Public pools, schools and hotels keep asking us for a proper floor cleaner, and the catalogue has nothing between a hand vacuum and the big imported machines. I'd like you to design a tracked cleaning robot that drives itself over the pool floor after closing time, scrubs it and sucks the dirt into a bag. We expect to sell about 200 a year. It should cost us no more than €4,000 to build, with no more than €20,000 of tooling for the lot.

It runs off 230 V and draws no more than 1,300 W, behind a 30 mA residual-current device, with nobody in the water. The poolside control box is a separate job. It also gives 24 V DC, and it's joined to the robot by a 25 m floating cable in a ribbed hose of 25 mm. Make the robot IP68 for 5 m of water at 5 to 40 °C. It should move 600 l/min and travel at 0.2 to 0.3 m/s, forwards and backwards. It has to steer, notice walls on all sides and turn back if it comes out of the water. Floors slope by up to 10 degrees. It must be no wider than 500 mm and brush nearly all of that. Aim for 28 kg in air. Staff will haul it out by its handle with a full bag and drag it over the pool's edge, so allow 450 N on the handle. Our bag ties round a 200 mm collar, and the discharge needs a male G2 thread. A pool technician should be able to reach the worn parts with hand tools.

We have a general machine shop with sheet metal, welding and assembly. Our regular suppliers cover castings, forgings, extrusions, plastic moulding and forming, rubber, printed parts, springs, plating, painting and electronics.

---

I start with what the floor asks. I expect the robot to weigh about 15 kg in water, so each track carries 74 N. At a friction of 0.85 a track slips at 63 N. On a wheel of 79.6 mm pitch radius that is 5 N m. A 10 degree slope takes only 147 N x sin 10° = 26 N from both tracks. At 28 rpm the belts run at 28/60 x 500 mm = 0.23 m/s, inside the speed band.

**One motor for two jobs**

Driving takes little power: 2 x 5 N m at 28 rpm is 29 W. Pumping takes far more. 600 l/min against 3.7 m is 363 W in the water, and I estimate 0.88 kW at the impeller.

Two 24 V geared motors of 15 W could drive the tracks. They would steer smoothly and let the pump turn one way only, with more efficient curved vanes. But they add two sealed motors, their reducers and their controllers. With €4,000 to spend, I take the drive from the pump's motor and steer with a magnetic clutch for each track. The price is that backing means reversing the whole motor, so the impeller gets six straight radial vanes in a round casing.

The motor turns at 2,800 rpm, so I need 100:1 and a right angle. A bevel pair with spur stages would waste less power, but it needs more shafts and bores. One bought worm set at 50 mm centres does it in a single mesh. At 40 % efficiency the 29 W becomes about 73 W, which I accept.

The clutches are rated at 10 N m and slip at 11, so the cross shaft sees 22 N m at most, and the worm set is good for 39. That case costs the motor 22/(100 x 0.4) = 0.55 N m on top of the pump's 3.0. The sum of 3.55 is just under the motor's 3.7.

The worm's thrust is 22 N m / 40 mm = 550 N, and it changes sense with the motor. The 6005 bearing takes it one way and the 6203 the other, and shims set 0.2 mm of end play between them. Each clutch has a spring brake of 5 N m. Switching one clutch off makes the robot pivot about that track, which I estimate needs 2 to 3.5 N m.

**Tracks, brush and nozzle**

The tracks are stock T10 belts, 50 mm wide with 107 teeth. Wheels of 50 teeth at 285 mm centres use up exactly 1,070 mm. Two M8 bolts push the front shaft forward to tension them.

At the clutch's rated torque a belt run pulls 10/0.0796 = 126 N. I allow two runs, 250 N, on each wheel. The output shaft's two 6004 bearings stand 29 mm apart, and the belt's middle is 96 mm from the inner one. The outer bearing therefore carries 250 x 96/29 = 830 N, against a static rating of about 5,000 N.

A fixed brush would lift the front wheels at the foot of every slope. Mine hangs on two acetal arms from the front shaft and swings 12 degrees up and 4 down. A round belt from each front wheel turns it at 28 x 77.5/16 = 136 rpm. The belt is welded 560 mm long and stretched onto a path of 604 mm, so there is no tensioner. The bristles sweep 489 mm. The arms and belts would leave about 32 mm unbrushed on each side, so each arm carries a fixed strip of bristles on its nose, 30 mm wide. It stands 6 mm clear of the brush core, which lets the 5 mm belt pass behind it.

The nozzle has to fit between the front wheels, so it is 304 mm wide. Its steel lips stand 28 mm above the floor, with rubber skirts down to 10 mm. The skirts total 736 mm in length, so water enters under them at about 1.4 m/s. On a 10 degree ramp the front skirt folds by some 3 mm.

**Pieces for 200 a year**

The motor, pump and gear housings need curved walls, bosses and water passages. Die casting would suit the shapes, but its tools would swallow the tooling money, and milling from solid wastes most of the block. I choose A356 sand castings with 1.5 degrees of draft and 2 mm of stock on machined faces. Spigots centre the joints, and O-rings seal those that must keep water out. The same reasoning gives vacuum-formed ASA covers instead of injection-moulded ones.

The chassis is mostly folded 5052 aluminium, 2.5 mm thick, which saves weight against stainless steel and is kinder to the aluminium castings. A magnesium anode protects them. The wheels are turned and hobbed from acetal, so they need no mould. Under the hood and behind the side plates lie about 4.6 litres of foam, which lift about 45 N.

The handle's legs are 316 tube, 20 mm with a 3 mm wall. When the robot is dragged over the edge, the pull can be fore and aft, square to them, and one leg may take all of it: 450 N x 235 mm over 582 mm³ at the drilled upper bolt gives 182 MPa, against a yield of about 205. A 16 mm tube with a 2.5 mm wall has only 297 mm³ there and would reach 356 MPa. When the robot lies across the pool's edge, each polyethylene slider carries about 160 N, backed by two folded cross members.

**Keeping 230 V dry**

The shaft leaves the motor through a lip seal, a grease chamber and a silicon carbide face seal. A relief valve opens at 0.2 bar, so a grease gun can't push the seal's seat out. The stator is shrunk into its housing, and the pool cools it.

The cable enters by an M25 gland with strain relief, in a lid on top of the gear housing. Below is a dry room with a cast partition: motor terminals and earth behind it, a small 24 V board in front. The motor's leads pass under the board in an insulating sleeve. Four optical sensors look for walls and a capacitive one for air. They plug into sealed sockets, so changing one leaves the room shut. The 24 V core and the clutch returns are AWG 20, because each clutch draws 0.63 A over 25 m.

**Assembly and service**

The worm wheel goes in from the rear of its housing and the cross shaft from the side. The worm is screwed into mesh, and the motor housing slides over the rotor. The finished drive unit drops onto the base plate. The brushes and the handle's legs go on before the wheels, and each track is pushed on together with its two wheels.

For service, four domed nuts free the covers. With the front plate off too, the elbow comes away on four screws, and the impeller and face seal follow with the pump casing still in place. The side plates hold by two screws each and give access to the tension bolts. With those slack, the wheels, tracks and brush belts come off.

**Check against the brief**

Four changes named below aren't in the model that follows: thinner castings, which wait for your answer on the mass, and a trimmed impeller, an inlet grid and the nozzle's cut-back ends, which must be made before it is released.

- Speed: met, 0.23 m/s both ways against 0.2 to 0.3.
- Width: met, 489 mm over the bristles against 500. Brushing nearly all of it: met, since the fixed strips fill 30 of the 32 to 33 mm that the arms and belts leave on each side, and only some 6 mm in all stays between the bristles. The strips' drag is to be tested. Pick-up outside the 304 mm nozzle is to be tested.
- Mass: missed. My estimate comes to 31.8 kg against 28; thinner walls in the motor, pump and gear castings can save only part of the difference, as the three weigh about 5 kg together. Would you accept 32?
- Flow of 600 l/min: to be tested.
- Power: missed by my estimate in normal work, with 1,260 W for the motor plus 34 W at 24 V, and about 18 W lost at 5.6 A in 25 m of 1.5 mm² cores. That makes 1,312 W. While both clutches slip, 3.55 N m is 1,040 W at the shaft, or about 1,370 W for the motor alone. So I set a limit for the control box: once the motor is up to speed, it releases both clutches when the total draw reaches 1,300 W. That leaves the pump's 3.0 N m, which is 880 W at the shaft or about 1,160 W for the motor. My estimate for normal work is 12 W above the limit of 1,300 W, so the impeller must be trimmed to draw less. Then the test must show that ordinary driving doesn't trip it and that the flow is still there.
- IP68, 5 m and 5 to 40 °C: to be tested, with a leak test of the dry rooms on every robot.
- 10 degree slopes: met at the foot, where the brush needs about 10 of its 12 degrees of upward swing. Missed at a crest: the brush can drop only 4, so it leaves the floor until the robot tilts onto the new slope. The nozzle's ends, on which the arms land, must be cut back for a deeper drop; how deep has to be worked out, and it costs some nozzle width. The lower brush also swings back toward the nozzle's front skirt, which it mustn't catch. Grip on slimy tiles is to be tested.
- 450 N on the handle: to be tested. A central pull forward or back gives 91 MPa in the legs. If one leg takes the whole pull it is 182 MPa, against about 205, which is a thin margin. The bolts at their feet and a sideways pull aren't worked out, and must be.
- Steering, walls and air: provided for, to be tested. There is no encoder, so moves are timed and lanes will drift; the overlap that makes up for it has to be worked out.
- G2 thread, 230 V and 24 V supply, and 25 mm hose: met. The 30 mA residual-current device belongs to the control box, and the robot's leakage current is to be measured against it. The collar is 201 mm across at the top and 205 at its foot, which suits a bag that is tied on: met.
- Hand tools: met for tracks, belts, brushes, impeller and face seal.
- Build cost and tooling: not costed, so neither €4,000 nor €20,000 is shown to hold; suppliers' prices must be added up before release. The single motor, sand castings, formed covers, folded sheet and stock belts serve them.

Two weak spots stay open. All dirt passes the impeller with no strainer, so a stone can damage it; a coarse grid must go over the nozzle's 48 mm eye. The brush belt can't be retensioned, only replaced, so a long run must show how well it keeps its pull at 8 % stretch.

design.py (build123d, millimetres) builds the pieces and their assembly, and ends with product, the parts list, where each made piece names the folder of its shop programs. Its other words: bodies: what moves as one, the first standing still; joins: how the copies of a body hold; joints: a tree, each at 0 in the pose drawn; stops: copies that meet at the end of a range; couples: gears, screws, belts and cables; rolls: how it runs on the floor; cables: drawn only; order: each copy with the way it comes from, and how far; show: about six seconds of the product at work; along: threaded on before the wire is fixed; yearly: how many are made in a year; spec: the ratings, loads, sizes and flows of such a product; drives: what moves each axis. Part 1 of 4:

FILE: design.py
"""Tracked pool floor cleaner: one submersible motor drives the pump and, through a worm and two clutches, the tracks.

x runs across to the robot's left, y to the rear, z up. Profiles are lists of corners: (u, v), (u, v, radius) or (u, v, -chamfer).
"""
import math
from collections import namedtuple
from functools import cache

from build123d import *


X, Y, Z = Vector(1, 0, 0), Vector(0, 1, 0), Vector(0, 0, 1)
SIDES = (1, -1)  # left, right
UP = (Align.CENTER, Align.CENTER, Align.MIN)
DRAFT, STOCK = 1.5, 2  # of the sand castings, and on their machined faces
K5, H7, SHRINK = 0.006, 0.006, 0.045  # on the radius: a bearing is pressed on its shaft and slides in its housing; the stator is shrunk in
THIN, THICK, SKIN = 1.5, 2.5, 2  # stainless sheet, the chassis' aluminium, and the side plates'
RING_DEPTH, RING_W, RING_AT = 2, 3, 3.5  # grooves for O-rings of 2.5, and their distance from the joint

# Tracks and wheels: T10 belts, 50 x 1070
AXLE_Y, AXLE_Z = 142.5, 83
TRACK_IN, TRACK_W, TRACK_PITCH, TRACK_TEETH = 170, 50, 10, 107
TRACK_TOOTH_H, GUIDE_W, GUIDE_R = 2.4, 6, 74.5  # guide rib
WHEEL_TEETH, WHEEL_R = 50, 78.65
WHEEL_MODULE, WHEEL_SHIFT, WHEEL_BACKLASH = 3, 1.6, 1.5  # the T10 gaps are cut with a standard hob
WHEEL_IN, WHEEL_W, WHEEL_HUB, WHEEL_BORE = 156, 68, 52, 16
DISH_R, DISH_FLOOR_R, DISH_FLOOR, BOSS_R, BOSS_FILLET = 66, 58, 48, 15, 4
RIBS, RIB_W, POCKET_OUT, POCKET_DEPTH, POCKET_R = 8, 4, 70, 44, 5.5
SHOULDER_X = WHEEL_IN - 3
TOOTHED_W = TRACK_IN + TRACK_W - WHEEL_IN
GUIDE_X = TRACK_IN + TRACK_W / 2
SLIDER_L, SLIDER_W, SLIDER_FOOT, SLIDER_SCREW_Y, SLIDER_SCREW_X = 168, 50, 7, 53, 184

# Brushes
BRUSH_Y, BRUSH_Z, BRUSH_R, CORE_R = -277, 39, 38.8, 18
BELT_X, BELT_D, BELT_WHEEL_R, BELT_PULLEY_R = 162, 5, 77.5, 16
BELT_FREE_L = 560  # welded short, and stretched over its grooves
ARM_IN, ARM_T, BRUSH_SHAFT_D, BRUSH_SHAFT_IN, BRUSH_SHAFT_OUT = 144.5, 8, 12, 95, 200
CENTRE_L, CORNER_IN, CORNER_L, CORE_PINS_X = 144, 153, 81, (111.3, 168.5)
TUFT_D, TUFT_DEPTH = 4, 6
SHIELD_Z, SHIELD_FRONT, SHIELD_REAR, SHIELD_LIP_ANGLE, SHIELD_SCREWS = 84, -286, -241, 40, ((-249, 68), (-266, 68))
ARM_UP, ARM_DOWN = 12, 4
ARM_NOSE, STRIP_X, STRIP_L, STRIP_T, STRIP_FOOT, STRIP_TOP, STRIP_SCREWS_Z = -301, 153.25, 30, 8, 24, 50, (30, 44)  # fixed bristles, where arm and belt part the turning ones

# Covers: their walls are what is left of the sheet after forming
SHEET, GLUE = 4, 0.2
HOOD_WALL, HOOD_CREASE, HOOD_EDGE, HOOD_DROP, HOOD_CROWN = 3.2, 148, 174, 28, 5.8
HOOD_TOP, HOOD_HEM, HOOD_END = 205, 147, 224
NOSE_Y, NOSE_R, TAIL_Y, TAIL_R = -160, 75, 162, 80
COLLAR_Y, COLLAR_Z, COLLAR_TILT = -53, 283, 6
COLLAR_R, COLLAR_FOOT_R, COLLAR_H, COLLAR_BORE_R, COVER_WALL = 100.5, 102.5, 30, 83, 2.6
WELL_FLOOR_R, WELL_DEPTH, FUNNEL_R = 72, 40, 96
STUD_X, OUTLET_Y, OUTLET_FACE, OUTLET_TOP = 88, -24, -60, -13  # in the collar's frame
REAR_STUD_X, REAR_STUD_Y, REAR_NUT_Z, STAR_T = 20, 114, 226, 5
SHROUD_Y, SHROUD_Z, SHROUD_TILT, SHROUD_R, SHROUD_TAIL, SHROUD_H = 216, 238, 10, 28, 38, 62

# Handle, cable guide and fender
CLAMP_Y, CLAMP_Z, CLAMP_D, CLAMP_L, CLAMP_SCREW_X, CLAMP_GAP = 263, 362, 66, 72, 27, 1
GUIDE_TILT, HOSE_D, SPRING_D, SPRING_WIRE, SPRING_TOP = 20, 25, 29, 2, 82
GLAND_SEAT, GLAND_D, GLAND_THREAD, GLAND_H, GLAND_GRIP = -185, 25, 8, 34, 22  # along the guide, from the clamp
HANDLE_D, HANDLE_WALL, HANDLE_TILT, HANDLE_BEND, HANDLE_L, HANDLE_END, HANDLE_BOLTS = 20, 3, 8, 55, 290, 17, (235, 275)
FENDER_L, FENDER_W, FENDER_H, FENDER_R, FENDER_Y, FENDER_Z, FENDER_NOTCH = 448, 40, 20, 2, 301, 118, (28, 5)
ROLLER_X, ROLLER_Y, ROLLER_D, ROLLER_H = 216, 305, 40, 16

# Floats of rigid closed-cell foam, under the hood and behind the side plates
FLOAT_HALF, FLOAT_FRONT, FLOAT_REAR, FLOAT_FOOT, FLOAT_STEP_Y, FLOAT_STEP_Z = 152, -212, 200, 156, 96, 176
SIDE_FLOAT_W, SIDE_FLOAT_L, SIDE_FLOAT_H, SIDE_FLOAT_Z = 82, 116, 98, 99

# Pump and motor, along y
WORM_CENTRES = 50
MOTOR_Z = AXLE_Z + WORM_CENTRES
CASING_R, CASING_BORE_R, CASING_FRONT, CASING_FLOOR, CASING_REAR, CASING_LUG_Y, PUMP_BOLT_R = 80, 73, -118, -109, -54, -87.5, 90
EYE_D, ELBOW_D, ELBOW_Y, ELBOW_BEND, ELBOW_FOOT, ELBOW_FLANGE_R, ELBOW_FLANGE_T, ELBOW_BOLT_R = 48, 57, -185, 42, 48.5, 54, 8, 47
OUTLET_D, OUTLET_BOLT_X, G2_D, G2_PITCH = 48, 38, 59.6, 2.309  # G2 hose thread, ISO 228
IMPELLER_R, VANES, VANE_T, VANE_IN, VANE_TIP, VANE_ROOT, HUB_FRONT, HUB_REAR = 38, 6, 6, 22, -114, -80, -98, -72  # 600 l/min against 3.7 m for 0.88 kW
MOTOR_R, STATOR_R, GAP_R, STACK_FRONT, STACK_REAR, WINDING = 66, 60, 31, -13, 57, 19
MOTOR_FLANGE_R, MOTOR_JOINT, MOTOR_BOLT_R, MOTOR_SPIGOT_R, SPIGOT_L, LUG_R = 70, 77, 79, 64, 8, 8
FACE_SEAL_Y, FACE_SEAT_R, FACE_SEAT_L, GREASE_Y, PUMP_SEAL_Y, PUMP_SEAL_R, SEAL_L = -59, 17.5, 8, -48, -45, 15, 7  # face seal 16 x 35, grease chamber, lip seal 16 x 30 x 7
PUMP_BEARING_Y, PUMP_SEAT_R, SHIM_ROOM, WORM_BEARING_R, BEARING_L = -34, 20 + H7, 1, 23.5 + H7, 12  # 6203 on shims, 6005
END_PLAY = 0.2  # the worm thrusts the rotor onto the 6005 forward and onto the 6203 in reverse; shims set the play, read by a dial on the shaft's nose
OIL_SEAL_Y, OIL_SEAL_R = 91, 17.5  # 24 x 35 x 7

# Worm gear and clutches
MODULE, WORM_WHEEL_TEETH, WORM_WHEEL_W, WORM_FROM, WORM_TO, WORM_END, WORM_BORE, WORM_BACKLASH = 0.8, 100, 12, 130, 155, 165, 12, 0.15
WORM_WHEEL_R = MODULE * WORM_WHEEL_TEETH / 2
WORM_R, WORM_LEAD = WORM_CENTRES - WORM_WHEEL_R, math.pi * MODULE
GEAR_SIDE, BARREL_R, CLUTCH_R, CLUTCH_X, OIL_HALF, SIDE_BOLT_R, MAGNET_BOLT_R, BRAKE_BOLT_R = 72, 53, 45, 36, 23, 59, 37, 27
GEAR_REAR, GEAR_COVER_R, GEAR_BORE_R, GEAR_BOLT_R, GEAR_COVER_T, PLUG_BOSS_R = 221, 59, 47, 53.5, 5, 12
ANODE_L, ANODE_H, ANODE_T, ANODE_SCREW_X, ANODE_Z = 120, 20, 12, 50, 154
# The clutch's rotor face lies 7 under the joint face; a depth gauge checks it, and shims of 0.1 go from one end of its hub to the other to set it
ROTOR_HUB, ROTOR_FACE, ARMATURE_HUB, AIR_GAP, SHIM_T, BRAKE_T = 25, 29, (34, 52.5), 0.3, 0.5, 3  # from the clutch's flange
SIDE_FLANGE, SIDE_L, SIDE_ROOM, OUTPUT_BEARINGS_X, OUTPUT_SEALS_X, CLIP_T = 24, 80, 13, (93, 122), (137, 144), 1.75

# Junction room: 24 V in front of the partition, 230 V behind it
BOX_HALF, BOX_WALL, BOX_FRONT, BOX_REAR, BOX_R, BOX_FLOOR, BOX_TOP, PARTITION = 55, 9, 107, 209, 12, 153, 174, (167, 171)
SOCKET_Z, SOCKETS_Y, CLUTCH_LEAD_X, LEAD_BOSS_HALF, MOTOR_LEAD_X, MOTOR_LEAD_Z = 163, (117, 138.5, 160), 41, 9, -20, 161
BOARD_W, BOARD_L, BOARD_T, BOARD_Y, BOARD_Z, BOARD_HOLE_Y, PAD_X, PAD_Z, TERMINAL_Y, EARTH = 74, 56, 1.6, 137, 170, 23, 31, 156, 200, (37, 181)
FLOOR_BOSS_Z, FLOOR_BOSS_RIM = 142, 7  # under the blind holes of the earth screw and the terminal block
LID_HALF, LID_FRONT, LID_T, LID_SCREW_X, LID_SCREWS_Y, DOME_TOP, DOME_WALL = 57, 97, 6, 51, (102.5, 214), 195, 4
LID_LAND, LID_GROOVE_W = 3.3, 3.2  # from the room's edge to the groove for the O-ring

# Chassis
BASE_Z, BASE_HALF, BASE_FRONT, BASE_REAR, WING_X, WING_Y, PANEL_SCREW_Y, PANEL_SCREW_Z = 22, 124, -141, 200, 214, 66, 58, 38
PANEL_TOP, PANEL_FOOT, PANEL_CUT_R, PANEL_IN = 153, 25, 82, 128
FRONT_Y, FRONT_HALF, FRONT_NECK, FRONT_FOOT, FRONT_STEP, FRONT_TOP, FRONT_SCREW_Z = -215.5, 151, 123, 50, 104, 150, 76
NOZZLE_HALF, NOZZLE_W, NOZZLE_TOP, NOZZLE_LIP, NOZZLE_SCREWS_Y = 152, 80, 42, 28, (-204, -170)
SKIRT_FOOT, SKIRT_GRIP, SKIRT_WALL, SKIRT_T = 10, 9, 2, 3  # the steel clears a ramp of 20 degrees; the rubber under it folds away
BLOCK_T, BLOCK_SCREWS_Y, FRONT_SHAFT_D = 16, (-130, -102), 20
CHEEK_SCREW_X, CHEEK_SCREWS_Y, FOOT_SCREW_X, FOOT_SCREW_Y = 113, (116, 169), 90, -73
FRONT_SENSOR, AIR_SENSOR, SIDE_SENSOR, REAR_SENSOR = (-115, 128), (52, 132), (256, 100), (72, 74)
AIR_SLOT_L, AIR_SLOT_W, SENSOR_PLATE, SENSOR_SCREW = 24, 12.5, (-32, -14, 27, 14), (21, 3)  # the plate and its screw lie round the front sensor
MEMBER_HALF, MEMBER_EDGES, MEMBER_H = 208, (43, 62), 20
NIPPLE = (150, 22)
DECK = BASE_Z + THICK
CHEEK_X = GEAR_SIDE + SIDE_FLANGE
CHEEK_END, CHEEK_TAIL = 306, (60, 88)  # the tail clears a ramp of 21 degrees
HANDLE_X = CHEEK_X + THICK + HANDLE_D / 2
BLOCK_REAR = CASING_LUG_Y - THICK
SPRING_FOOT = GLAND_SEAT + GLAND_H
COARSE = {3: 0.5, 4: 0.7, 5: 0.8, 6: 1, 8: 1.25, 10: 1.5}

COLLAR = Location((0, COLLAR_Y, COLLAR_Z), (-COLLAR_TILT, 0, 0))
GUIDE = Location((0, CLAMP_Y, CLAMP_Z), (-GUIDE_TILT, 0, 0))
HANDLE = Location((0, CLAMP_Y, CLAMP_Z), (-HANDLE_TILT, 0, 0))
MOTOR = Plane((0, 0, MOTOR_Z), x_dir=-X, z_dir=Y).location
COLLAR_UP, GUIDE_UP = COLLAR.z_axis.direction, GUIDE.z_axis.direction

Bore = namedtuple("Bore", "at along d depth thread pitch")


def point(frame, *xyz):
    """A point of a frame in the coordinates that the frame stands in."""
    return (frame * Pos(*xyz)).position


def on(at, up, x=None):
    """A place whose z points along up."""
    return Plane(at, x_dir=x, z_dir=up).location


def polar(radius, angle):
    return radius * math.cos(math.radians(angle)), radius * math.sin(math.radians(angle))


def ring(radius, count, start=45):
    return [polar(radius, start + 360 * k / count) for k in range(count)]


def both(half):
    """A profile and its mirror image about u = 0."""
    return half + [(-u, *rest) for u, *rest in half[::-1] if u]


def bores(points, along, d, depth, thread=0, pitch=None):
    """Holes of diameter d from these points; with thread they are tapped that deep."""
    return [Bore(Vector(p), Vector(along), d, depth, thread, (pitch or COARSE[d]) if thread else 0) for p in points]


def drill(holes):
    """Cuts holes into the part that is being built."""
    cuts = [(h, h.d - h.pitch, h.depth) for h in holes if h.thread < h.depth] + [(h, h.d, h.thread) for h in holes if h.thread]
    add([Solid.make_cylinder(d / 2, depth, Plane(h.at, z_dir=h.along)) for h, d, depth in cuts], mode=Mode.SUBTRACT)


def outline(corners, plane=Plane.XY):
    """A face on that plane from a profile, with its corners rounded or chamfered."""
    spans = []
    for before, (u, v, *size), after in zip(corners[-1:] + corners, corners, corners[1:] + corners[:1]):
        here, size = Vector(u, v), size[0] if size else 0
        back, ahead = ((Vector(*p[:2]) - here).normalized() for p in (before, after))
        half = math.radians(back.get_angle(ahead)) / 2
        leg = size / math.tan(half) if size > 0 else -size
        middle = here + (back + ahead).normalized() * (size / math.sin(half) - size) if size > 0 else None
        spans.append((here + back * leg, middle, here + ahead * leg))
    edges = []
    for (start, middle, end), (onward, _, _) in zip(spans, spans[1:] + spans[:1]):
        if (end - start).length > 1e-6:
            edges.append(Edge.make_line(start, end) if middle is None else Edge.make_three_point_arc(start, middle, end))
        if (onward - end).length > 1e-6:
            edges.append(Edge.make_line(end, onward))
    face = Face(Wire(edges))
    return plane * (face if face.normal_at().Z > 0 else -face)


def section(profile):
    """The half section (radius, z) of a round piece."""
    return outline(profile, Plane.XZ)


def rectangle(u0, v0, u1, v1, radius=0):
    return [(u0, v0, radius), (u1, v0, radius), (u1, v1, radius), (u0, v1, radius)]


def flange(a, b, out, up, t, length=0, angle=90, shape=None, corner=3):
    """Bends the sheet's edge a-b (on its inner face, facing out) toward up at a radius of t, and adds a flat of that length or shape."""
    a, b = Vector(a), Vector(b)
    hinge, width = Axis(a + up * t, out.cross(up)), (b - a).length
    revolve(Face(Wire.make_polygon([a, b, b - up * t, a - up * t])), hinge, angle)
    flat = outline(shape or [(0, 0), (width, 0), (width, length, corner), (0, length, corner)], Plane(a, x_dir=b - a, z_dir=(b - a).cross(out)))
    extrude(flat.rotate(hinge, angle), t, dir=(-up).rotate(Axis((0, 0, 0), hinge.direction), angle))


def lugged(radius, bolt_r, start=45, plane=Plane.XY, lug=LUG_R):
    """A round flange with four lugs."""
    with BuildSketch() as flat:
        Circle(radius)
        with PolarLocations(bolt_r - lug, 4, start):
            SlotCenterToCenter(2 * lug, 2 * lug)
        fillet([v for v in flat.vertices() if abs(Vector(v).length - radius) < 0.01 and len([e for e in flat.edges() if v in e.vertices() and e.geom_type == GeomType.LINE])], 4)
    return plane * flat.face()


def drafted(corners, half):
    """A side profile (y, z) of a casting, drawn out to both sides of its parting at x = 0."""
    return extrude(outline(corners, Plane.YZ), half, both=True, taper=DRAFT, mode=Mode.PRIVATE)


def cast_flange(face, z0, z1):
    """A flange of that outline from z0 to z1, which grows thicker toward the parting at x = 0."""
    half = face.bounding_box().max.X + 1
    grow = half * math.tan(math.radians(DRAFT))
    return Solid.extrude(Pos(0, 0, z0 - 5) * face, Z * (z1 - z0 + 10)) & drafted(rectangle(-2 * half, z0 - grow, 2 * half, z1 + grow), half)


def ring_groove(radius, z, depth=RING_DEPTH, width=RING_W):
    """Corners of a groove for an O-ring of 2.5, toward rising z."""
    return [(radius, z - width / 2), (radius - depth, z - width / 2), (radius - depth, z + width / 2), (radius, z + width / 2)]


Key = namedtuple("Key", "shaft_d size length z")  # DIN 6885 A, on the shaft's +x side


def key_floor(key):
    return key.shaft_d / 2 - (key.size + 1) / 2


def key_roof(key):
    return key.shaft_d / 2 + (key.size - 1) / 2 + 0.3


def key_seat(key):
    return on((key_floor(key), 0, key.z), X, Z)


def cut_keyway(key):
    with BuildSketch(Plane(key_seat(key))) as slot:
        SlotOverall(key.length, key.size)
    extrude(slot.sketch, key.size, mode=Mode.SUBTRACT)


def cut_hub_keyway(key, z0, z1):
    extrude(outline(rectangle(0, -key.size / 2, key_roof(key), key.size / 2), Plane.XY.offset(z0)), z1 - z0, mode=Mode.SUBTRACT)


def tooth_gap(pitch_r, root_r, tip_r, width, angle):
    """The edges of one involute gap of 20 degrees that is width wide at the pitch circle, from tip to tip."""
    involute = lambda r: math.tan(a := math.acos(pitch_r * math.cos(math.radians(20)) / r)) - a
    half = lambda r: math.degrees(width / 2 / pitch_r - involute(pitch_r) + involute(r))
    near, far = ([polar(r, angle + way * half(r)) for r in (tip_r, (tip_r + root_r) / 2, root_r)] for way in (-1, 1))
    return [Edge.make_three_point_arc(*near), Edge.make_line(near[-1], far[-1]), Edge.make_three_point_arc(*far[::-1])]


def toothed(teeth, pitch_r, root_r, tip_r, width, turn=0):
    """A gear's outline, with a gap at the angle turn."""
    gaps = [tooth_gap(pitch_r, root_r, tip_r, width, turn + 360 * k / teeth) for k in range(teeth)]
    tips = [Edge.make_three_point_arc(a[-1] @ 1, polar(tip_r, turn + 360 * (k + 0.5) / teeth), b[0] @ 0) for k, (a, b) in enumerate(zip(gaps, gaps[1:] + gaps[:1]))]
    return Face(Wire([edge for gap, tip in zip(gaps, tips) for edge in (*gap, tip)]))


# ---------------------------------------------------------------- covers

CROWN_R = (HOOD_CREASE**2 + HOOD_CROWN**2) / (2 * HOOD_CROWN)
HOOD_OPENING = both([(70, 100, 20), (108, -20, 60), (108, -140, 30), (50, -165, 40)])
HOOD_NOTCH = rectangle(-19, 182, 19, HOOD_END + 25, 18)
HOOD_HOLES = bores([(s * REAR_STUD_X, REAR_STUD_Y, HOOD_TOP + 10) for s in SIDES], -Z, 12, 15)
# The top cover's edge on the hood (x, y), the angle from the front at which it meets the collar, and how full it is between them
COVER_FRONT = [(0, -213, 0, 7), (45, -206, 17, 7), (82, -185, 33, 7), (108, -156, 48, 6), (124, -124, 62, 5), (130, -90, 76, 4), (129, -55, 90, 3), (119, 3, 105, 2), (100, 72, 118, 0), (74, 148, 130, -2)]
COVER_REAR = [(0, 152, 180, -4), (38, 151, 156, -3.5), COVER_FRONT[-1]]
COVER_HOLES = bores([(s * STUD_X, OUTLET_Y, 1) for s in SIDES], -Z, 7, 6)
COVER_REAR_HOLES = bores([point(COLLAR.inverse(), s * REAR_STUD_X, REAR_STUD_Y, REAR_NUT_Z) for s in SIDES], -Z, 9, 12)


def hood_height(x, y):
    rise = HOOD_CROWN - CROWN_R + math.sqrt(CROWN_R**2 - x**2)
    return HOOD_TOP - NOSE_R + math.sqrt((NOSE_R + rise) ** 2 - min(y - NOSE_Y, 0) ** 2)


@cache
def hood_body(inset=0, past=0):
    """All that lies inset under the hood's skin: a crowned section with sloping side bands, run over nose, top and tail."""
    slope, edge = HOOD_DROP / (HOOD_EDGE - HOOD_CREASE), HOOD_EDGE + past
    band = -inset * math.hypot(1, slope)
    with BuildSketch() as across:
        add(outline(both([(edge, -60), (edge, band - slope * (edge - HOOD_CREASE)), (HOOD_CREASE - 20, band + slope * 20)])))
        with Locations((0, HOOD_CROWN - CROWN_R)):
            Circle(CROWN_R - inset, mode=Mode.INTERSECT)
        fillet(across.vertices().group_by(Axis.Y)[-1], 8 - inset)
    with BuildPart() as body:
        nose, tail = (Plane.XZ.offset(-y) * Pos(0, HOOD_TOP) * across.face() for y in (NOSE_Y, TAIL_Y))
        extrude(nose, TAIL_Y - NOSE_Y, dir=Y)
        revolve(nose, Axis((0, NOSE_Y, HOOD_TOP - NOSE_R), X), 85)
        revolve(tail, Axis((0, TAIL_Y, HOOD_TOP - TAIL_R), -X), 85)
    return body.part


def make_hood():
    with BuildPart() as hood:
        add(hood_body(0, 4))
        extrude(outline(rectangle(-HOOD_EDGE, 2 * NOSE_Y, HOOD_EDGE, HOOD_END), Plane.XY.offset(HOOD_HEM)), HOOD_TOP, mode=Mode.INTERSECT)
        add(hood_body(HOOD_WALL, 2), mode=Mode.SUBTRACT)
        extrude(outline(rectangle(-HOOD_EDGE, NOSE_Y - 15, HOOD_EDGE, TAIL_Y + 15), Plane.XY.offset(HOOD_HEM)), 8, mode=Mode.SUBTRACT)
        for window in (HOOD_OPENING, HOOD_NOTCH):
            extrude(outline(window, Plane.XY.offset(HOOD_HEM)), HOOD_TOP, mode=Mode.SUBTRACT)
        drill(HOOD_HOLES)
    return hood.part


def skirt_rows(edge, wall, steps):
    """Rows of points on the top cover's skirt, from its edge up into the collar: on its inside, or a wall above it."""
    def spot(x, y, angle, full, t):
        low = point(COLLAR.inverse(), x, y, hood_height(x, y) + 0.3)
        high = Vector(*polar(COLLAR_FOOT_R - 6, angle - 90), -COLLAR_H - 1)
        run = high - low
        return low + run * t + run.cross(Z).cross(run).normalized() * 4 * full * t * (1 - t)

    ribs = [(-x, y, -angle, full) for x, y, angle, full in edge[:0:-1]] + edge
    rows = []
    for t in steps:
        row = []
        for k, rib in enumerate(ribs):
            normal = (spot(*rib, t + 0.01) - spot(*rib, t)).cross(spot(*ribs[min(k + 1, len(ribs) - 1)], t) - spot(*ribs[max(k - 1, 0)], t)).normalized()
            row.append(spot(*rib, t) + Z * wall / (abs(normal.Z) if 0 < k < len(ribs) - 1 else 0.92))
        rows.append(row)
    return rows


def skirt_wires(wall=0, steps=(0, 0.25, 0.5, 0.75, 1)):
    curve = lambda row: Edge.make_spline(row, parameters=list(range(len(row))))
    return [Wire([curve(front), curve(rear[::-1])]) for front, rear in zip(skirt_rows(COVER_FRONT, wall, steps), skirt_rows(COVER_REAR, wall, steps))]


def collar_profile(inset=0):
    return [(0, -COLLAR_H - 6), (COLLAR_FOOT_R + 0.4 - inset, -COLLAR_H - 6), (COLLAR_R - inset, -inset, 4 - inset), (0, -inset)]


def make_top_cover():
    inner, outer = skirt_wires(), skirt_wires(COVER_WALL)
    skins = [Shell.make_loft(wires) for wires in (inner, outer, (inner[0], outer[0]), (inner[-1], outer[-1]))]
    with BuildPart() as cover:
        add(Solid(Shell([face for skin in skins for face in skin.faces()])).fix())
        revolve(section([(0, -COLLAR_H - 2), (COLLAR_FOOT_R + 0.15, -COLLAR_H - 2), *collar_profile()[2:]]), Axis.Z)
        revolve(section(collar_profile(COVER_WALL)), Axis.Z, mode=Mode.SUBTRACT)
        Cylinder(COLLAR_BORE_R, 4 * COVER_WALL, mode=Mode.SUBTRACT)
        drill(COVER_HOLES + COVER_REAR_HOLES)
    return cover.part


FUNNEL_HOLE_R = G2_D / 2 + 1.2
FUNNEL_NOTCH = rectangle(STUD_X - 3.5, OUTLET_Y - 3.5, STUD_X + 20, OUTLET_Y + 3.5, 3.4)


def funnel_face(outer=FUNNEL_R):
    """The side of the funnel that shows, from its axis to its rim."""
    return [(0, -WELL_DEPTH), (WELL_FLOOR_R, -WELL_DEPTH, 5), (COLLAR_BORE_R - 1, -COVER_WALL, 4), (outer, -COVER_WALL)]


def make_funnel():
    t = COVER_WALL
    with BuildPart() as funnel:
        revolve(section(funnel_face() + [(FUNNEL_R, -2 * t), (COLLAR_BORE_R + 0.9, -2 * t, 4 - t), (WELL_FLOOR_R + 1.9, -WELL_DEPTH - t, 5 + t), (0, -WELL_DEPTH - t)]), Axis.Z)
        with Locations((0, OUTLET_Y, -WELL_DEPTH)):
            Cylinder(FUNNEL_HOLE_R, 4 * t, mode=Mode.SUBTRACT)
        for s in SIDES:
            extrude(outline([(s * u, v, r) for u, v, r in FUNNEL_NOTCH]), -4 * t, mode=Mode.SUBTRACT)
    return funnel.part


def make_shroud():
    frame = Plane(Location((0, SHROUD_Y, SHROUD_Z), (-SHROUD_TILT, 0, 0)))
    horseshoe = lambda r: [(-r, -r, r - 1), (r, -r, r - 1), (r, SHROUD_TAIL, 3), (-r, SHROUD_TAIL, 3)]
    with BuildPart() as shroud:
        loft([outline(horseshoe(SHROUD_R + grow), frame.offset(-depth)) for depth, grow in ((0, -1), (26, 1), (34, 3), (42, 9), (SHROUD_H, 9.5))], ruled=True)
        fillet(shroud.faces().sort_by(Axis(frame.origin, frame.z_dir))[-1].edges(), 2)
        extrude(outline(rectangle(-17.5, -17.5, 17.5, 90, 17), Plane(GUIDE).offset(-100)), -130, mode=Mode.SUBTRACT)
        add(hood_body(-GLUE, 4), mode=Mode.SUBTRACT)
    return shroud.part


# A horseshoe round the junction room, the motor and the outlet plate, which it passes when the covers come off
FLOAT = both([(FLOAT_HALF, FLOAT_FRONT, 12), (FLOAT_HALF, FLOAT_REAR, 12), (61, FLOAT_REAR, 6), (61, 102, 6), (72, 92, 6), (72, 15, 20), (103, -22, 20), (103, -118, 20), (72, -146, 20)])


def under_float():
    """The room under the hood's float: higher over the sensors' plugs, and with a tunnel for the elbow."""
    low, half, front, rear = FLOAT_FOOT - 20, FLOAT_HALF + 20, FLOAT_FRONT - 20, FLOAT_REAR + 20
    with BuildPart() as room:
        extrude(outline([(front, low), (rear, low), (rear, FLOAT_STEP_Z), (FLOAT_STEP_Y, FLOAT_STEP_Z, 6), (FLOAT_STEP_Y - 8, FLOAT_FOOT, 6), (front, FLOAT_FOOT)], Plane.YZ), half, both=True)
        extrude(outline(both([(40, FLOAT_FOOT - 10), (10, FLOAT_FOOT + 10, 20)]), Plane.XZ), front, dir=Y)
    return room.part


def make_hood_float():
    with BuildPart() as block:
        extrude(outline(FLOAT, Plane.XY.offset(FLOAT_FOOT)), HOOD_TOP + HOOD_CROWN - FLOAT_FOOT, taper=DRAFT)
        add(hood_body(HOOD_WALL + GLUE, 2), mode=Mode.INTERSECT)
        add(under_float(), mode=Mode.SUBTRACT)
    return block.part


def make_side_float():
    with BuildPart() as block:
        Box(SIDE_FLOAT_W, SIDE_FLOAT_L, SIDE_FLOAT_H)
    return block.part


def make_star_washer():
    with BuildPart() as washer:
        extrude(outline([(*polar(10 if k % 2 else 7.5, 30 * k), 1.5) for k in range(12)]), STAR_T)
        Cylinder(3, STAR_T, align=UP, mode=Mode.SUBTRACT)
    return washer.part


def stud_profile(length, d, foot, top):
    """A stud with M6 of length top above its upper shoulder (z = 0), and of length foot below its body."""
    low = [(0, -length - foot), (3, -length - foot, -0.7), *ring_groove(3, -length - RELIEF_W / 2, RELIEF, RELIEF_W)[:3]]
    return low + [(d / 2, -length, -0.3), (d / 2, 0, -0.3), (3, 0), (3, top, -0.7), (0, top)]


STUD_SHOULDER = -2 * COVER_WALL - 10  # a lock nut above it sets the covers' height
STUD_TOP = point(COLLAR, STUD_X, OUTLET_Y, STUD_SHOULDER)
LONG_STUD_L, STUD_FOOT_L, LONG_STUD_TOP, SHORT_STUD_L, SHORT_STUD_TOP, RELIEF, RELIEF_W = 166, 10, 23, 35, 26, 0.8, 2
STUD_FOOT = STUD_TOP - COLLAR_UP * LONG_STUD_L
SHORT_STUD_Z = hood_height(REAR_STUD_X + 9, REAR_STUD_Y) - HOOD_WALL
LONG_STUD = stud_profile(LONG_STUD_L, 8, STUD_FOOT_L, LONG_STUD_TOP)


def turned(profile, holes=(), keys=()):
    """A round piece from its half section, with its holes and keyways."""
    with BuildPart() as piece:
        revolve(section(profile), Axis.Z)
        if holes:
            drill(holes)
        for key in keys:
            cut_keyway(key)
    return piece.part


def make_long_stud():
    return turned(LONG_STUD)


def make_short_stud():
    return turned([(0, -SHORT_STUD_L), (3, -SHORT_STUD_L, -0.6), (3, 0), (0, 0)])


# ---------------------------------------------------------------- wheels and tracks

PITCH_R, HOB_R = TRACK_PITCH * WHEEL_TEETH / math.tau, WHEEL_MODULE * WHEEL_TEETH / 2
WHEEL_KEY = Key(WHEEL_BORE, 5, 28, 172)
BELT_SEAT, GUIDE_SEAT, GUIDE_DEPTH, GUIDE_SLOT = BELT_X - WHEEL_IN, GUIDE_X - WHEEL_IN, 5, GUIDE_W + 1


def belt_groove(rim, belt_r, z):
    """Corners of a round groove for the brush belt, toward rising z."""
    half = BELT_D / 2
    return [(rim, z - half), (belt_r - half, z - half, half), (belt_r - half, z + half, half), (rim, z + half)]


WHEEL = [(WHEEL_BORE / 2, 0, -0.5), (WHEEL_R, 0, -0.5), *belt_groove(WHEEL_R, BELT_WHEEL_R, BELT_SEAT), *ring_groove(WHEEL_R, GUIDE_SEAT, GUIDE_DEPTH, GUIDE_SLOT), (WHEEL_R, TOOTHED_W), (WHEEL_R - 3.2, TOOTHED_W),
         (WHEEL_R - 3.2, WHEEL_W, 4), (DISH_R, WHEEL_W, 4), (DISH_FLOOR_R, WHEEL_HUB), (WHEEL_BORE / 2, WHEEL_HUB, -0.5)]
WHEEL_TROUGH = rectangle(BOSS_R, DISH_FLOOR, DISH_FLOOR_R, WHEEL_HUB + BOSS_FILLET, BOSS_FILLET)


def wheel_pocket():
    """One of the pockets between the ribs, about +x."""
    tip, half = RIB_W / 2 / math.sin(math.pi / RIBS), math.tan(math.pi / RIBS)
    with BuildSketch() as pocket:
        Polygon((tip, 0), (tip + WHEEL_R, -WHEEL_R * half), (tip + WHEEL_R, WHEEL_R * half), align=None)
        Circle(POCKET_OUT, mode=Mode.INTERSECT)
        fillet(pocket.vertices(), POCKET_R)
    return pocket.face()


def make_wheel():
    gap = WHEEL_MODULE * (math.pi / 2 - 2 * WHEEL_SHIFT * math.tan(math.radians(20))) + WHEEL_BACKLASH
    with BuildPart() as wheel:
        revolve(section(WHEEL), Axis.Z)
        revolve(section(WHEEL_TROUGH), Axis.Z, mode=Mode.SUBTRACT)
        extrude(toothed(WHEEL_TEETH, HOB_R, HOB_R + (WHEEL_SHIFT - 1.25) * WHEEL_MODULE, WHEEL_R + 0.5, gap), WHEEL_W, mode=Mode.INTERSECT)
        with BuildSketch():
            with PolarLocations(0, RIBS, 180 / RIBS):
                add(wheel_pocket())
        extrude(amount=POCKET_DEPTH, dir=Z, mode=Mode.SUBTRACT)
        cut_hub_keyway(WHEEL_KEY, 0, WHEEL_HUB)
    return wheel.part


def track_place(s):
    """The place s along the pitch line from the top of the front wheel, with y pointing outward."""
    run, turn = 2 * AXLE_Y, math.pi * PITCH_R
    half, s = divmod(s, run + turn)
    return Rot(0, 0, 180 * half) * (Pos(s - AXLE_Y, 0) if s <= run else Pos(AXLE_Y, 0) * Rot(0, 0, -180 * (s - run) / turn))


def make_track():
    land, tip = WHEEL_R + 0.04, WHEEL_R - TRACK_TOOTH_H
    teeth = [tuple(point(track_place((TRACK_PITCH * k + s) % (TRACK_PITCH * TRACK_TEETH)), 0, r, 0))[:2] for k in range(TRACK_TEETH) for s, r in ((-2.55, land), (-1.7, tip), (1.7, tip), (2.55, land))]
    with BuildPart() as track:
        with BuildSketch(Plane.XY.offset(-TRACK_W / 2)):
            SlotCenterToCenter(2 * AXLE_Y, 2 * AXLE_Z)
            add(outline(teeth), mode=Mode.SUBTRACT)
        extrude(amount=TRACK_W)
        with BuildSketch(Plane.XY.offset(-GUIDE_W / 2)):
            SlotCenterToCenter(2 * AXLE_Y, 2 * PITCH_R)
            SlotCenterToCenter(2 * AXLE_Y, 2 * GUIDE_R, mode=Mode.SUBTRACT)
        extrude(amount=GUIDE_W)
    return track.part


SLIDER = rectangle(GUIDE_X - SLIDER_W / 2, -SLIDER_L / 2, GUIDE_X + SLIDER_W / 2, SLIDER_L / 2, 6)
SLIDER_HOLES = bores([(SLIDER_SCREW_X, s * SLIDER_SCREW_Y, BASE_Z) for s in SIDES], -Z, 5, BASE_Z - SLIDER_FOOT, BASE_Z - SLIDER_FOOT)
SLIDER_GROOVE_W, SLIDER_GROOVE_H, SLIDER_ROUND, SLIDER_LEAD = GUIDE_W + 2, 3, 4, 2


def make_slider():
    with BuildPart() as slider:
        extrude(outline(SLIDER, Plane.XY.offset(SLIDER_FOOT)), BASE_Z - SLIDER_FOOT)
        fillet(slider.faces().sort_by(Axis.Z)[-1].edges(), SLIDER_ROUND)
        chamfer(slider.faces().sort_by(Axis.Z)[0].edges(), SLIDER_LEAD)
        with Locations((GUIDE_X, 0, SLIDER_FOOT)):
            Box(SLIDER_GROOVE_W, SLIDER_L, 2 * SLIDER_GROOVE_H, mode=Mode.SUBTRACT)
        drill(SLIDER_HOLES)
    return slider.part


AXLE_END = WHEEL_IN + WHEEL_HUB + 0.8  # the front wheels turn free under their washers, also when warm and wet
HALF_AXLE = [(0, AXLE_END), (WHEEL_BORE / 2 - 0.1, AXLE_END, -0.8), (WHEEL_BORE / 2 - 0.1, SHOULDER_X), (FRONT_SHAFT_D / 2, SHOULDER_X, -0.5)]
FRONT_SHAFT = [(r, -z, *c) for r, z, *c in HALF_AXLE] + HALF_AXLE[::-1]
AXLE_THREADS = [h for s in SIDES for h in bores([(0, 0, s * AXLE_END)], -s * Z, 8, 24, 19)]
TENSION_SEAT = FRONT_SHAFT_D / 2 - 2
TENSION_SEATS = bores([(FRONT_SHAFT_D / 2, 0, s * STUD_X) for s in SIDES], -X, 8.5, FRONT_SHAFT_D / 2 - TENSION_SEAT)


def make_front_shaft():
    return turned(FRONT_SHAFT, AXLE_THREADS + TENSION_SEATS)


# ---------------------------------------------------------------- brushes

ARM = [(-AXLE_Y + 19, AXLE_Z - 19, 18), (-AXLE_Y + 19, AXLE_Z + 19, 18), (-170, AXLE_Z + 19, 40), (-212, 87, 20), (SHIELD_REAR, 82, 20), (-272, 80, 10), (ARM_NOSE, STRIP_TOP, 6),
       (ARM_NOSE, STRIP_FOOT, 3), (BRUSH_Y + 12, BRUSH_Z - 15, 14), (-234, 48, 10), (-215, 48, 20), (-170, AXLE_Z - 19, 40)]
ARM_BORES = bores([(ARM_T, -AXLE_Y, AXLE_Z)], -X, FRONT_SHAFT_D + 0.5, ARM_T) + bores([(ARM_T, BRUSH_Y, BRUSH_Z)], -X, BRUSH_SHAFT_D + 0.2, ARM_T)
ARM_HOLES = bores([(ARM_T, y, z) for y, z in SHIELD_SCREWS], -X, 4.5, ARM_T) + bores([(ARM_T / 2, ARM_NOSE, z) for z in STRIP_SCREWS_Z], Y, 3, 11, 9.5)


def make_brush_arm():
    with BuildPart() as arm:
        extrude(outline(ARM, Plane.YZ), ARM_T)
        drill(ARM_BORES + ARM_HOLES)
    return arm.part


def make_strip_brush():
    """A lath with a fixed row of bristles; turned back to front, it fits the other arm."""
    half = STRIP_T / 2
    with BuildPart() as strip:
        extrude(outline(both([(half, STRIP_TOP), (half, STRIP_FOOT), (2.5, STRIP_FOOT), (3.5, BRUSH_Z - BRUSH_R)]), Plane.YZ), STRIP_L / 2, both=True)
        drill(bores([(ARM_IN + ARM_T / 2 - STRIP_X, half, z) for z in STRIP_SCREWS_Z], -Y, 3.4, STRIP_T))
    return strip.part


def make_shield():
    under, half = SHIELD_Z - THIN, ARM_IN - 2 * THIN
    with BuildPart() as shield:
        extrude(outline(both([(half, SHIELD_REAR), (half, SHIELD_FRONT)]), Plane.XY.offset(under)), THIN)
        flange((-half, SHIELD_FRONT, under), (half, SHIELD_FRONT, under), -Y, -Z, THIN, angle=SHIELD_LIP_ANGLE, shape=[(0, 0), (2 * half, 0), (2 * half - 3, 10, 2), (3, 10, 2)])
        for s in SIDES:
            flange((s * half, SHIELD_REAR, under), (s * half, SHIELD_FRONT + 8, under), s * X, -Z, THIN, 21)
            drill(bores([(s * ARM_IN, y, z) for y, z in SHIELD_SCREWS], -s * X, 5.4, THIN))
    return shield.part


def tuft_holes(rows, count, first, pitch, lean=0):
    """Holes for staggered rows of tufts on a core; lean splays them toward its end."""
    holes = []
    for row in range(rows):
        out = Vector(*polar(1, 360 * (row + 0.5) / rows))
        along = out * -math.cos(math.radians(lean)) - Z * math.sin(math.radians(lean))
        extra = TUFT_D / 2 * math.tan(math.radians(lean))
        holes += bores([out * CORE_R + Z * (first + pitch * (k + row % 2 / 2)) - along * extra for k in range(count)], along, TUFT_D, TUFT_DEPTH + extra)
    return holes


def cross_pin(z, radius):
    return bores([(0, radius, z)], -Y, 3, 2 * radius)


PILOT_D, PILOT_L = 10, 40
CENTRE_TUFTS = [h for h in tuft_holes(12, 18, 4, 7.4) if math.hypot(h.at.X, h.at.Z - CORE_PINS_X[0]) > 6.5]
CORNER_TUFTS = tuft_holes(12, 5, 20, 10) + tuft_holes(12, 1, 74, 0, 38)
SHAFT_SEAT = BRUSH_SHAFT_D / 2
CENTRE_CORE = [(PILOT_D / 2 + 0.1, 0.3, -0.5), (CORE_R, 0.3, -0.5), (CORE_R, CENTRE_L - 4, -0.5), (SHAFT_SEAT + 5, CENTRE_L - 4), (SHAFT_SEAT + 5, CENTRE_L, -0.5), (SHAFT_SEAT, CENTRE_L, -0.5), (SHAFT_SEAT, BRUSH_SHAFT_IN - 2),
               (0, BRUSH_SHAFT_IN - 2), (0, PILOT_L / 2 + 1), (PILOT_D / 2 + 0.1, PILOT_L / 2 + 1)]
CORNER_CORE = [(SHAFT_SEAT, 0, -0.5), (CORE_R, 0, -0.5), *belt_groove(CORE_R, BELT_PULLEY_R, BELT_X - CORNER_IN), (CORE_R, CORNER_L, -2), (0, CORNER_L), (0, BRUSH_SHAFT_OUT - CORNER_IN + 2), (SHAFT_SEAT, BRUSH_SHAFT_OUT - CORNER_IN + 2)]
BRUSH_SHAFT = [(0, BRUSH_SHAFT_IN), (SHAFT_SEAT - 0.02, BRUSH_SHAFT_IN, -0.8), (SHAFT_SEAT - 0.02, BRUSH_SHAFT_OUT, -0.8), (0, BRUSH_SHAFT_OUT)]
CENTRE_PIN, CORNER_PIN = cross_pin(CORE_PINS_X[0], CORE_R), cross_pin(CORE_PINS_X[1] - CORNER_IN, CORE_R)
BRUSH_SHAFT_PINS = [hole for z in CORE_PINS_X for hole in cross_pin(z, SHAFT_SEAT)]


def make_centre_core():
    return turned(CENTRE_CORE, CENTRE_TUFTS + CENTRE_PIN)


def make_corner_core():
    return turned(CORNER_CORE, CORNER_TUFTS + CORNER_PIN)


def make_brush_shaft():
    return turned(BRUSH_SHAFT, BRUSH_SHAFT_PINS)


def make_tufts(holes):
    """Nylon tufts that fan out from their holes, trimmed to the brush's diameter."""
    tufts = []
    for hole in holes:
        foot = hole.at + hole.along * hole.depth
        length = (BRUSH_R - math.hypot(foot.X, foot.Y) - 3.2 * abs(hole.along.Z)) / math.hypot(hole.along.X, hole.along.Y)
        tuft = Solid.make_loft([outline(ring(r, 6), Plane.XY.offset(z)).outer_wire() for r, z in ((TUFT_D / 2, 0), (TUFT_D / 2, hole.depth + 1), (3.5, length))], ruled=True)
        tufts.append(on(foot, -hole.along) * tuft)
    return Compound(tufts)


def make_brush_belt():
    pulley = Vector(BRUSH_Y + AXLE_Y, BRUSH_Z - AXLE_Z)
    toward = math.degrees(math.atan2(pulley.Y, pulley.X))
    spread = math.degrees(math.acos((BELT_WHEEL_R - BELT_PULLEY_R) / pulley.length))
    large = [Vector(*polar(BELT_WHEEL_R, toward + a)) for a in (spread, 180, -spread)]
    small = [pulley + Vector(*polar(BELT_PULLEY_R, toward + a)) for a in (-spread, 0, spread)]
    with BuildPart() as belt:
        with BuildLine() as path:
            ThreePointArc(*large)
            Line(large[-1], small[0])
            ThreePointArc(*small)
            Line(small[-1], large[0])
        with BuildSketch(Plane(large[0], z_dir=large[0] - small[-1])):
            Circle(BELT_D / 2 - 0.02)
        sweep(path=path.wire())
    return belt.part


# ---------------------------------------------------------------- handle, cable guide and fender (the tubes stay open, to flood and drain)

HANDLE_SCREW_WAY = Y.rotate(Axis.X, HANDLE_TILT - GUIDE_TILT)


def handle_holes(s):
    return bores([(s * (HANDLE_X + HANDLE_D / 2), 0, -z) for z in HANDLE_BOLTS], -s * X, 6.6, HANDLE_D) + bores([X * s * CLAMP_SCREW_X - HANDLE_SCREW_WAY * HANDLE_D / 2], HANDLE_SCREW_WAY, 6.6, HANDLE_D)


def make_handle_leg(s):
    with BuildPart() as leg:
        with BuildLine() as path:
            FilletPolyline((s * HANDLE_X, 0, -HANDLE_L), (s * HANDLE_X, 0, 0), (s * HANDLE_END, 0, 0), radius=HANDLE_BEND)
        with BuildSketch(Plane((s * HANDLE_X, 0, -HANDLE_L))):
            Circle(HANDLE_D / 2)
            Circle(HANDLE_D / 2 - HANDLE_WALL, mode=Mode.SUBTRACT)
        sweep(path=path.wire())
        drill(handle_holes(s))
    return leg.part


CLAMP = [(HANDLE_D / 2, -CLAMP_L / 2), (CLAMP_D / 2, -CLAMP_L / 2, -1.5), (CLAMP_D / 2, CLAMP_L / 2, -1.5), (HANDLE_D / 2, CLAMP_L / 2)]
CLAMP_SINK = 6.5
CLAMP_THREADS = bores([(0, CLAMP_GAP / 2, s * CLAMP_SCREW_X) for s in SIDES], Y, 6, 30, 27)
CLAMP_HOLES = [h for d, depth in ((11, CLAMP_SINK), (6.6, CLAMP_D / 2)) for h in bores([(0, CLAMP_D / 2, s * CLAMP_SCREW_X) for s in SIDES], -Y, d, depth)]


def make_clamp_half(holes):
    with BuildPart() as half:
        revolve(section(CLAMP), Axis.Z)
        Cylinder(SPRING_D / 2, CLAMP_D, rotation=(0, 90, 0), mode=Mode.SUBTRACT)
        split(bisect_by=Plane((0, CLAMP_GAP / 2, 0), z_dir=Y))
        drill(holes)
    return half.part


def make_eye_tab():
    with BuildPart() as tab:
        extrude(outline([(-6, -5.5, 5), (32, -11, 8.5), (32, 11, 8.5), (-6, 5.5, 5)]), THIN)
        drill(bores([(0, 0, 0)], Z, 6.5, THIN) + bores([(22, 0, 0)], Z, 12, THIN))
    return tab.part


def make_guide_spring():
    return turned(rectangle(SPRING_D / 2 - SPRING_WIRE, 0, SPRING_D / 2, SPRING_TOP - SPRING_FOOT))


HOSE_FOOT, HOSE_RIB = SPRING_FOOT - GLAND_GRIP, 6
HOSE_PATH = [point(GUIDE, 0, 0, SPRING_TOP + 1), (0, 320, 468), (0, 365, 491), (0, 457, 523), (0, 613, 556), (0, 722, 572)]


def make_hose():
    """The floating cable, as far as it stands up from the robot."""
    start = point(GUIDE, 0, 0, HOSE_FOOT)
    path = Wire([Edge.make_line(start, HOSE_PATH[0]), Edge.make_spline(HOSE_PATH, [GUIDE_UP, Vector(HOSE_PATH[-1]) - Vector(HOSE_PATH[-2])])])
    steps = 2 * round(path.length / HOSE_RIB / 2)
    with BuildPart() as hose:
        rings = [Face(Wire.make_circle(HOSE_D / 2 - 0.05 - 1.3 * (k % 2), Plane(path @ (k / 2 / steps), x_dir=X, z_dir=path % (k / 2 / steps)))) for k in range(2 * steps + 1)]
        loft(rings, ruled=True, clean=False)
    return hose.part


ROPE_D, ROPE_UP, ROPE_KNOT, ROPE_SPREAD, ROPE_WAY = 8, SPRING_TOP + 4.2, Vector(23, 310, 421), 6, Vector(-0.75, -0.3, 1).normalized()
TIE_W, TIE_T, TIE_HEAD = 4.8, 1.3, 6


def make_rope_tie():
    """A cable tie that closes the rope's loop round the hose."""
    apart, bight = 2 * ROPE_SPREAD * X.cross(ROPE_WAY).length, ROPE_D + 0.4
    with BuildPart() as tie:
        with BuildSketch():
            SlotCenterToCenter(apart, bight + 2 * TIE_T)
            with Locations(((apart + bight + TIE_HEAD) / 2, 0)):
                Rectangle(TIE_HEAD, TIE_HEAD)
            SlotCenterToCenter(apart, bight + 0.1, mode=Mode.SUBTRACT)
        extrude(amount=TIE_W / 2, both=True)
    return tie.part


FENDER_BOLT_X = CHEEK_X + 18
FENDER_HOLES = bores([(s * x, y, FENDER_H / 2) for s in SIDES for x, y in ((FENDER_BOLT_X, 0), (ROLLER_X, ROLLER_Y - FENDER_Y))], -Z, 6.6, FENDER_H)
FENDER_CUT = rectangle(FENDER_L / 2 - FENDER_NOTCH[0], FENDER_W / 2 - FENDER_NOTCH[1], FENDER_L / 2 + 12, FENDER_W / 2 + 12, 4)
ROLLER = [(5.1, 0, -0.5), (ROLLER_D / 2, 0, 3), (ROLLER_D / 2, ROLLER_H, 3), (5.1, ROLLER_H, -0.5)]
FENDER_BUSH_PLAY = 0.3  # so that the bushes slide into the raw tube; their bolts draw its walls onto them
FENDER_BUSH = rectangle(3.2, 0, 5, FENDER_H - 2 * THIN - FENDER_BUSH_PLAY)


def make_fender():
    with BuildPart() as fender:
        with BuildSketch(Plane.YZ):
            RectangleRounded(FENDER_W, FENDER_H, FENDER_R)
            RectangleRounded(FENDER_W - 2 * THIN, FENDER_H - 2 * THIN, FENDER_R - THIN, mode=Mode.SUBTRACT)
        extrude(amount=FENDER_L / 2, both=True)
        for s in SIDES:
            extrude(outline([(s * u, v, r) for u, v, r in FENDER_CUT]), FENDER_H, both=True, mode=Mode.SUBTRACT)
        drill(FENDER_HOLES)
    return fender.part


def make_roller():
    return turned(ROLLER)


def make_fender_bush():
    return turned(FENDER_BUSH)


# ---------------------------------------------------------------- chassis

PUMP_BOLTS = ring(PUMP_BOLT_R, 4)
SIDE_BOLTS = [(AXLE_Y + u, AXLE_Z + v) for u, v in ring(SIDE_BOLT_R, 4)]
HANDLE_SEATS = [point(HANDLE, 0, 0, -z) for z in HANDLE_BOLTS]
BASE_WINDOWS = [rectangle(-62, -130, 62, -95, 12), rectangle(-95, -36, 95, 36, 20), rectangle(-85, 75, 85, 185, 20)]
BLOCK_SCREWS = [(s * STUD_X, y, BASE_Z) for s in SIDES for y in BLOCK_SCREWS_Y]
FOOT_SCREWS = [(s * x, y, BASE_Z) for s in SIDES for x, y in [(CHEEK_SCREW_X, y) for y in CHEEK_SCREWS_Y] + [(FOOT_SCREW_X, FOOT_SCREW_Y)]]
MEMBER_SCREWS = [(s * CHEEK_SCREW_X, e * SLIDER_SCREW_Y, BASE_Z) for s in SIDES for e in SIDES]
NOZZLE_SCREWS = [(s * STUD_X, y, NOZZLE_TOP - THIN) for s in SIDES for y in NOZZLE_SCREWS_Y]

def make_base_plate():
    tip = WING_X - 2 * THICK
    with BuildPart() as base:
        extrude(outline(both([(BASE_HALF, BASE_FRONT, 8), (BASE_HALF, -WING_Y, 8), (tip, -WING_Y), (tip, WING_Y), (BASE_HALF, WING_Y, 8), (BASE_HALF, BASE_REAR, 8)]), Plane.XY.offset(BASE_Z)), THICK)
        for window in BASE_WINDOWS:
            extrude(outline(window, Plane.XY.offset(BASE_Z)), THICK, mode=Mode.SUBTRACT)
        for s in SIDES:
            flange((s * tip, -WING_Y, DECK), (s * tip, WING_Y, DECK), s * X, Z, THICK, 20)
            drill(bores([(s * WING_X, e * PANEL_SCREW_Y, PANEL_SCREW_Z) for e in SIDES], -s * X, 6.4, THICK))
            drill(bores([(s * SLIDER_SCREW_X, e * SLIDER_SCREW_Y, BASE_Z) for e in SIDES], Z, 5.5, THICK))
        drill(bores(BLOCK_SCREWS + FOOT_SCREWS + MEMBER_SCREWS, Z, 7, THICK) + bores([(*NIPPLE, BASE_Z)], Z, 6.5, THICK))
    return base.part


def make_cross_member():
    """An angle that carries the robot on its sliders when it crosses a sill."""
    inner, outer = MEMBER_EDGES
    with BuildPart() as member:
        extrude(outline(both([(MEMBER_HALF, inner), (MEMBER_HALF, outer, 3)]), Plane.XY.offset(DECK)), THICK)
        flange((-MEMBER_HALF, inner, DECK + THICK), (MEMBER_HALF, inner, DECK + THICK), -Y, Z, THICK, MEMBER_H - 2 * THICK)
        for d, x in ((7, CHEEK_SCREW_X), (5.5, SLIDER_SCREW_X)):
            drill(bores([(s * x, SLIDER_SCREW_Y, DECK) for s in SIDES], Z, d, THICK))
    return member.part


@cache
def make_left_cheek():
    outer, sole, shelf = CHEEK_X + THICK, DECK + 2 * THICK, FENDER_Z - FENDER_H / 2 - 2 * THICK
    front, heel, ledge, (low, high) = AXLE_Y - 53, AXLE_Y + 53, (FENDER_Y - 16, FENDER_Y + 16), CHEEK_TAIL
    shape = [(front, sole), (heel, sole), (heel, sole + 10, 4), (240, low, 40), (CHEEK_END, low), (CHEEK_END, high), (CHEEK_END - 6, high, 1.5), (CHEEK_END - 6, high + 4, 1.5), (ledge[1], high + 6, 3), (ledge[1], shelf), (ledge[0], shelf),
             (ledge[0], shelf - 5, 1.5), (ledge[0] - 4, shelf - 5, 1.5), (ledge[0] - 4, 114, 4), (243, 141, 8), (front, 136, 11)]
    with BuildPart() as cheek:
        extrude(outline(shape, Plane.YZ.offset(CHEEK_X)), THICK)
        flange((outer, front, sole), (outer, heel, sole), -Z, X, THICK, 23)
        flange((outer, ledge[0], shelf), (outer, ledge[1], shelf), Z, X, THICK, 23)
        flange((CHEEK_X, CHEEK_END, low), (CHEEK_X, CHEEK_END, high), Y, -X, THICK, 38, corner=6)
        drill(bores([(CHEEK_X, y, z) for y, z in SIDE_BOLTS] + [p + X * CHEEK_X for p in HANDLE_SEATS], X, 6.6, THICK))
        drill(bores([(CHEEK_X, AXLE_Y, AXLE_Z)], X, 68, THICK) + bores([(CHEEK_X, *SIDE_SENSOR)], X, 18.5, THICK))
        drill(bores([(CHEEK_SCREW_X, y, DECK) for y in CHEEK_SCREWS_Y] + [(FENDER_BOLT_X, FENDER_Y, shelf + THICK)], Z, 7, THICK))
        drill(bores([(REAR_SENSOR[0], CHEEK_END + THICK, REAR_SENSOR[1])], Y, 18.5, THICK))
    return cheek.part


def mirrored(left):
    with BuildPart() as right:
        add(left.mirror(Plane.YZ))
    return right.part


def make_right_cheek():
    return mirrored(make_left_cheek())


def make_pump_foot():
    sole, half = DECK + 2 * THICK, STUD_X + 12
    face = Plane.XZ.offset(-CASING_LUG_Y)
    with BuildPart() as foot:
        with BuildSketch(face):
            add(outline([(-half, sole), (half, sole), (half, AXLE_Z + 14, 5), (-half, AXLE_Z + 14, 5)]))
            with Locations((0, MOTOR_Z)):
                Circle(CASING_R + 2, mode=Mode.SUBTRACT)
        extrude(amount=THICK)
        flange((-half, CASING_LUG_Y, sole), (half, CASING_LUG_Y, sole), -Z, Y, THICK, 22)
        drill(bores([(x, CASING_LUG_Y, MOTOR_Z + z) for x, z in PUMP_BOLTS if z < 0], -Y, 6.6, THICK) + bores([(s * STUD_X, CASING_LUG_Y, AXLE_Z) for s in SIDES], -Y, 9, THICK))
        drill(bores([(s * FOOT_SCREW_X, FOOT_SCREW_Y, DECK) for s in SIDES], Z, 7, THICK))
    return foot.part


def stud_seat(y):
    """The height of the axle block's top, which leans with the collar."""
    return STUD_FOOT.Z - (y - STUD_FOOT.Y) * math.tan(math.radians(COLLAR_TILT))


BLOCK = [(BLOCK_REAR, DECK), (BLOCK_REAR, stud_seat(BLOCK_REAR), 1.5), (-108, stud_seat(-108), 6), (-122, 101, 8), (-160, 101, 10), (-182, 86, 20), (FRONT_Y, 86), (FRONT_Y, NOZZLE_TOP), (BASE_FRONT + 1, NOZZLE_TOP, 5.5), (BASE_FRONT + 1, DECK)]
BLOCK_SLOT = rectangle(-AXLE_Y - 13, AXLE_Z - 10.1, -AXLE_Y + 18, AXLE_Z + 10.1, 10)
BLOCK_WINDOWS = [rectangle(-198, 60, -164, 77, 8), rectangle(-136, 46, -100, 66, 8)]
BLOCK_HOLES = (bores([(0, y, DECK) for y in BLOCK_SCREWS_Y], Z, 6, 16, 12) + bores([(0, y, NOZZLE_TOP) for y in NOZZLE_SCREWS_Y], Z, 5, 14, 11) + bores([(0, FRONT_Y, FRONT_SCREW_Z)], Y, 5, 14, 11)
               + bores([(0, STUD_FOOT.Y, STUD_FOOT.Z)], -COLLAR_UP, 6, 15, 12) + bores([(0, BLOCK_REAR, AXLE_Z)], -Y, 8, 38, 38) + bores([(0, BLOCK_REAR, AXLE_Z)], -Y, 9, 14))


def make_axle_block():
    with BuildPart() as block:
        extrude(outline(BLOCK, Plane.YZ), BLOCK_T / 2, both=True)
        for window in (BLOCK_SLOT, *BLOCK_WINDOWS):
            extrude(outline(window, Plane.YZ), BLOCK_T / 2, both=True, mode=Mode.SUBTRACT)
        drill(BLOCK_HOLES[:-1])
        drill(BLOCK_HOLES[-1:])
    return block.part


def make_nozzle():
    under, a, b = NOZZLE_TOP - THIN, NOZZLE_HALF - 2 * THIN, NOZZLE_W / 2 - 2 * THIN
    drop = under - THIN - NOZZLE_LIP
    with BuildPart() as nozzle:
        extrude(outline(rectangle(-a, ELBOW_Y - b, a, ELBOW_Y + b), Plane.XY.offset(under)), THIN)
        for s in SIDES:
            flange((1 - a, ELBOW_Y + s * b, under), (a - 1, ELBOW_Y + s * b, under), s * Y, -Z, THIN, drop, corner=2)
            flange((s * a, ELBOW_Y + 1 - b, under), (s * a, ELBOW_Y + b - 1, under), s * X, -Z, THIN, drop, corner=2)
        drill(bores([(0, ELBOW_Y, under)], Z, EYE_D, THIN) + bores(NOZZLE_SCREWS, Z, 5.5, THIN))
    return nozzle.part


SKIRT_LENGTHS = (2 * NOZZLE_HALF - 8, NOZZLE_W - 8)


def make_skirt(length):
    """An edge trim whose steel-cored channel grips the nozzle's lip, with a flap under it."""
    jaw, side = THIN / 2 - 0.5, THIN / 2 + SKIRT_WALL
    with BuildPart() as skirt:
        extrude(outline(both([(jaw, 0), (jaw, SKIRT_GRIP, -0.5), (side, SKIRT_GRIP, 1), (side, -SKIRT_WALL, 1), (SKIRT_T / 2, -2 * SKIRT_WALL), (SKIRT_T / 3, SKIRT_FOOT - NOZZLE_LIP, 0.8)]), Plane.YZ), length / 2, both=True)
    return skirt.part
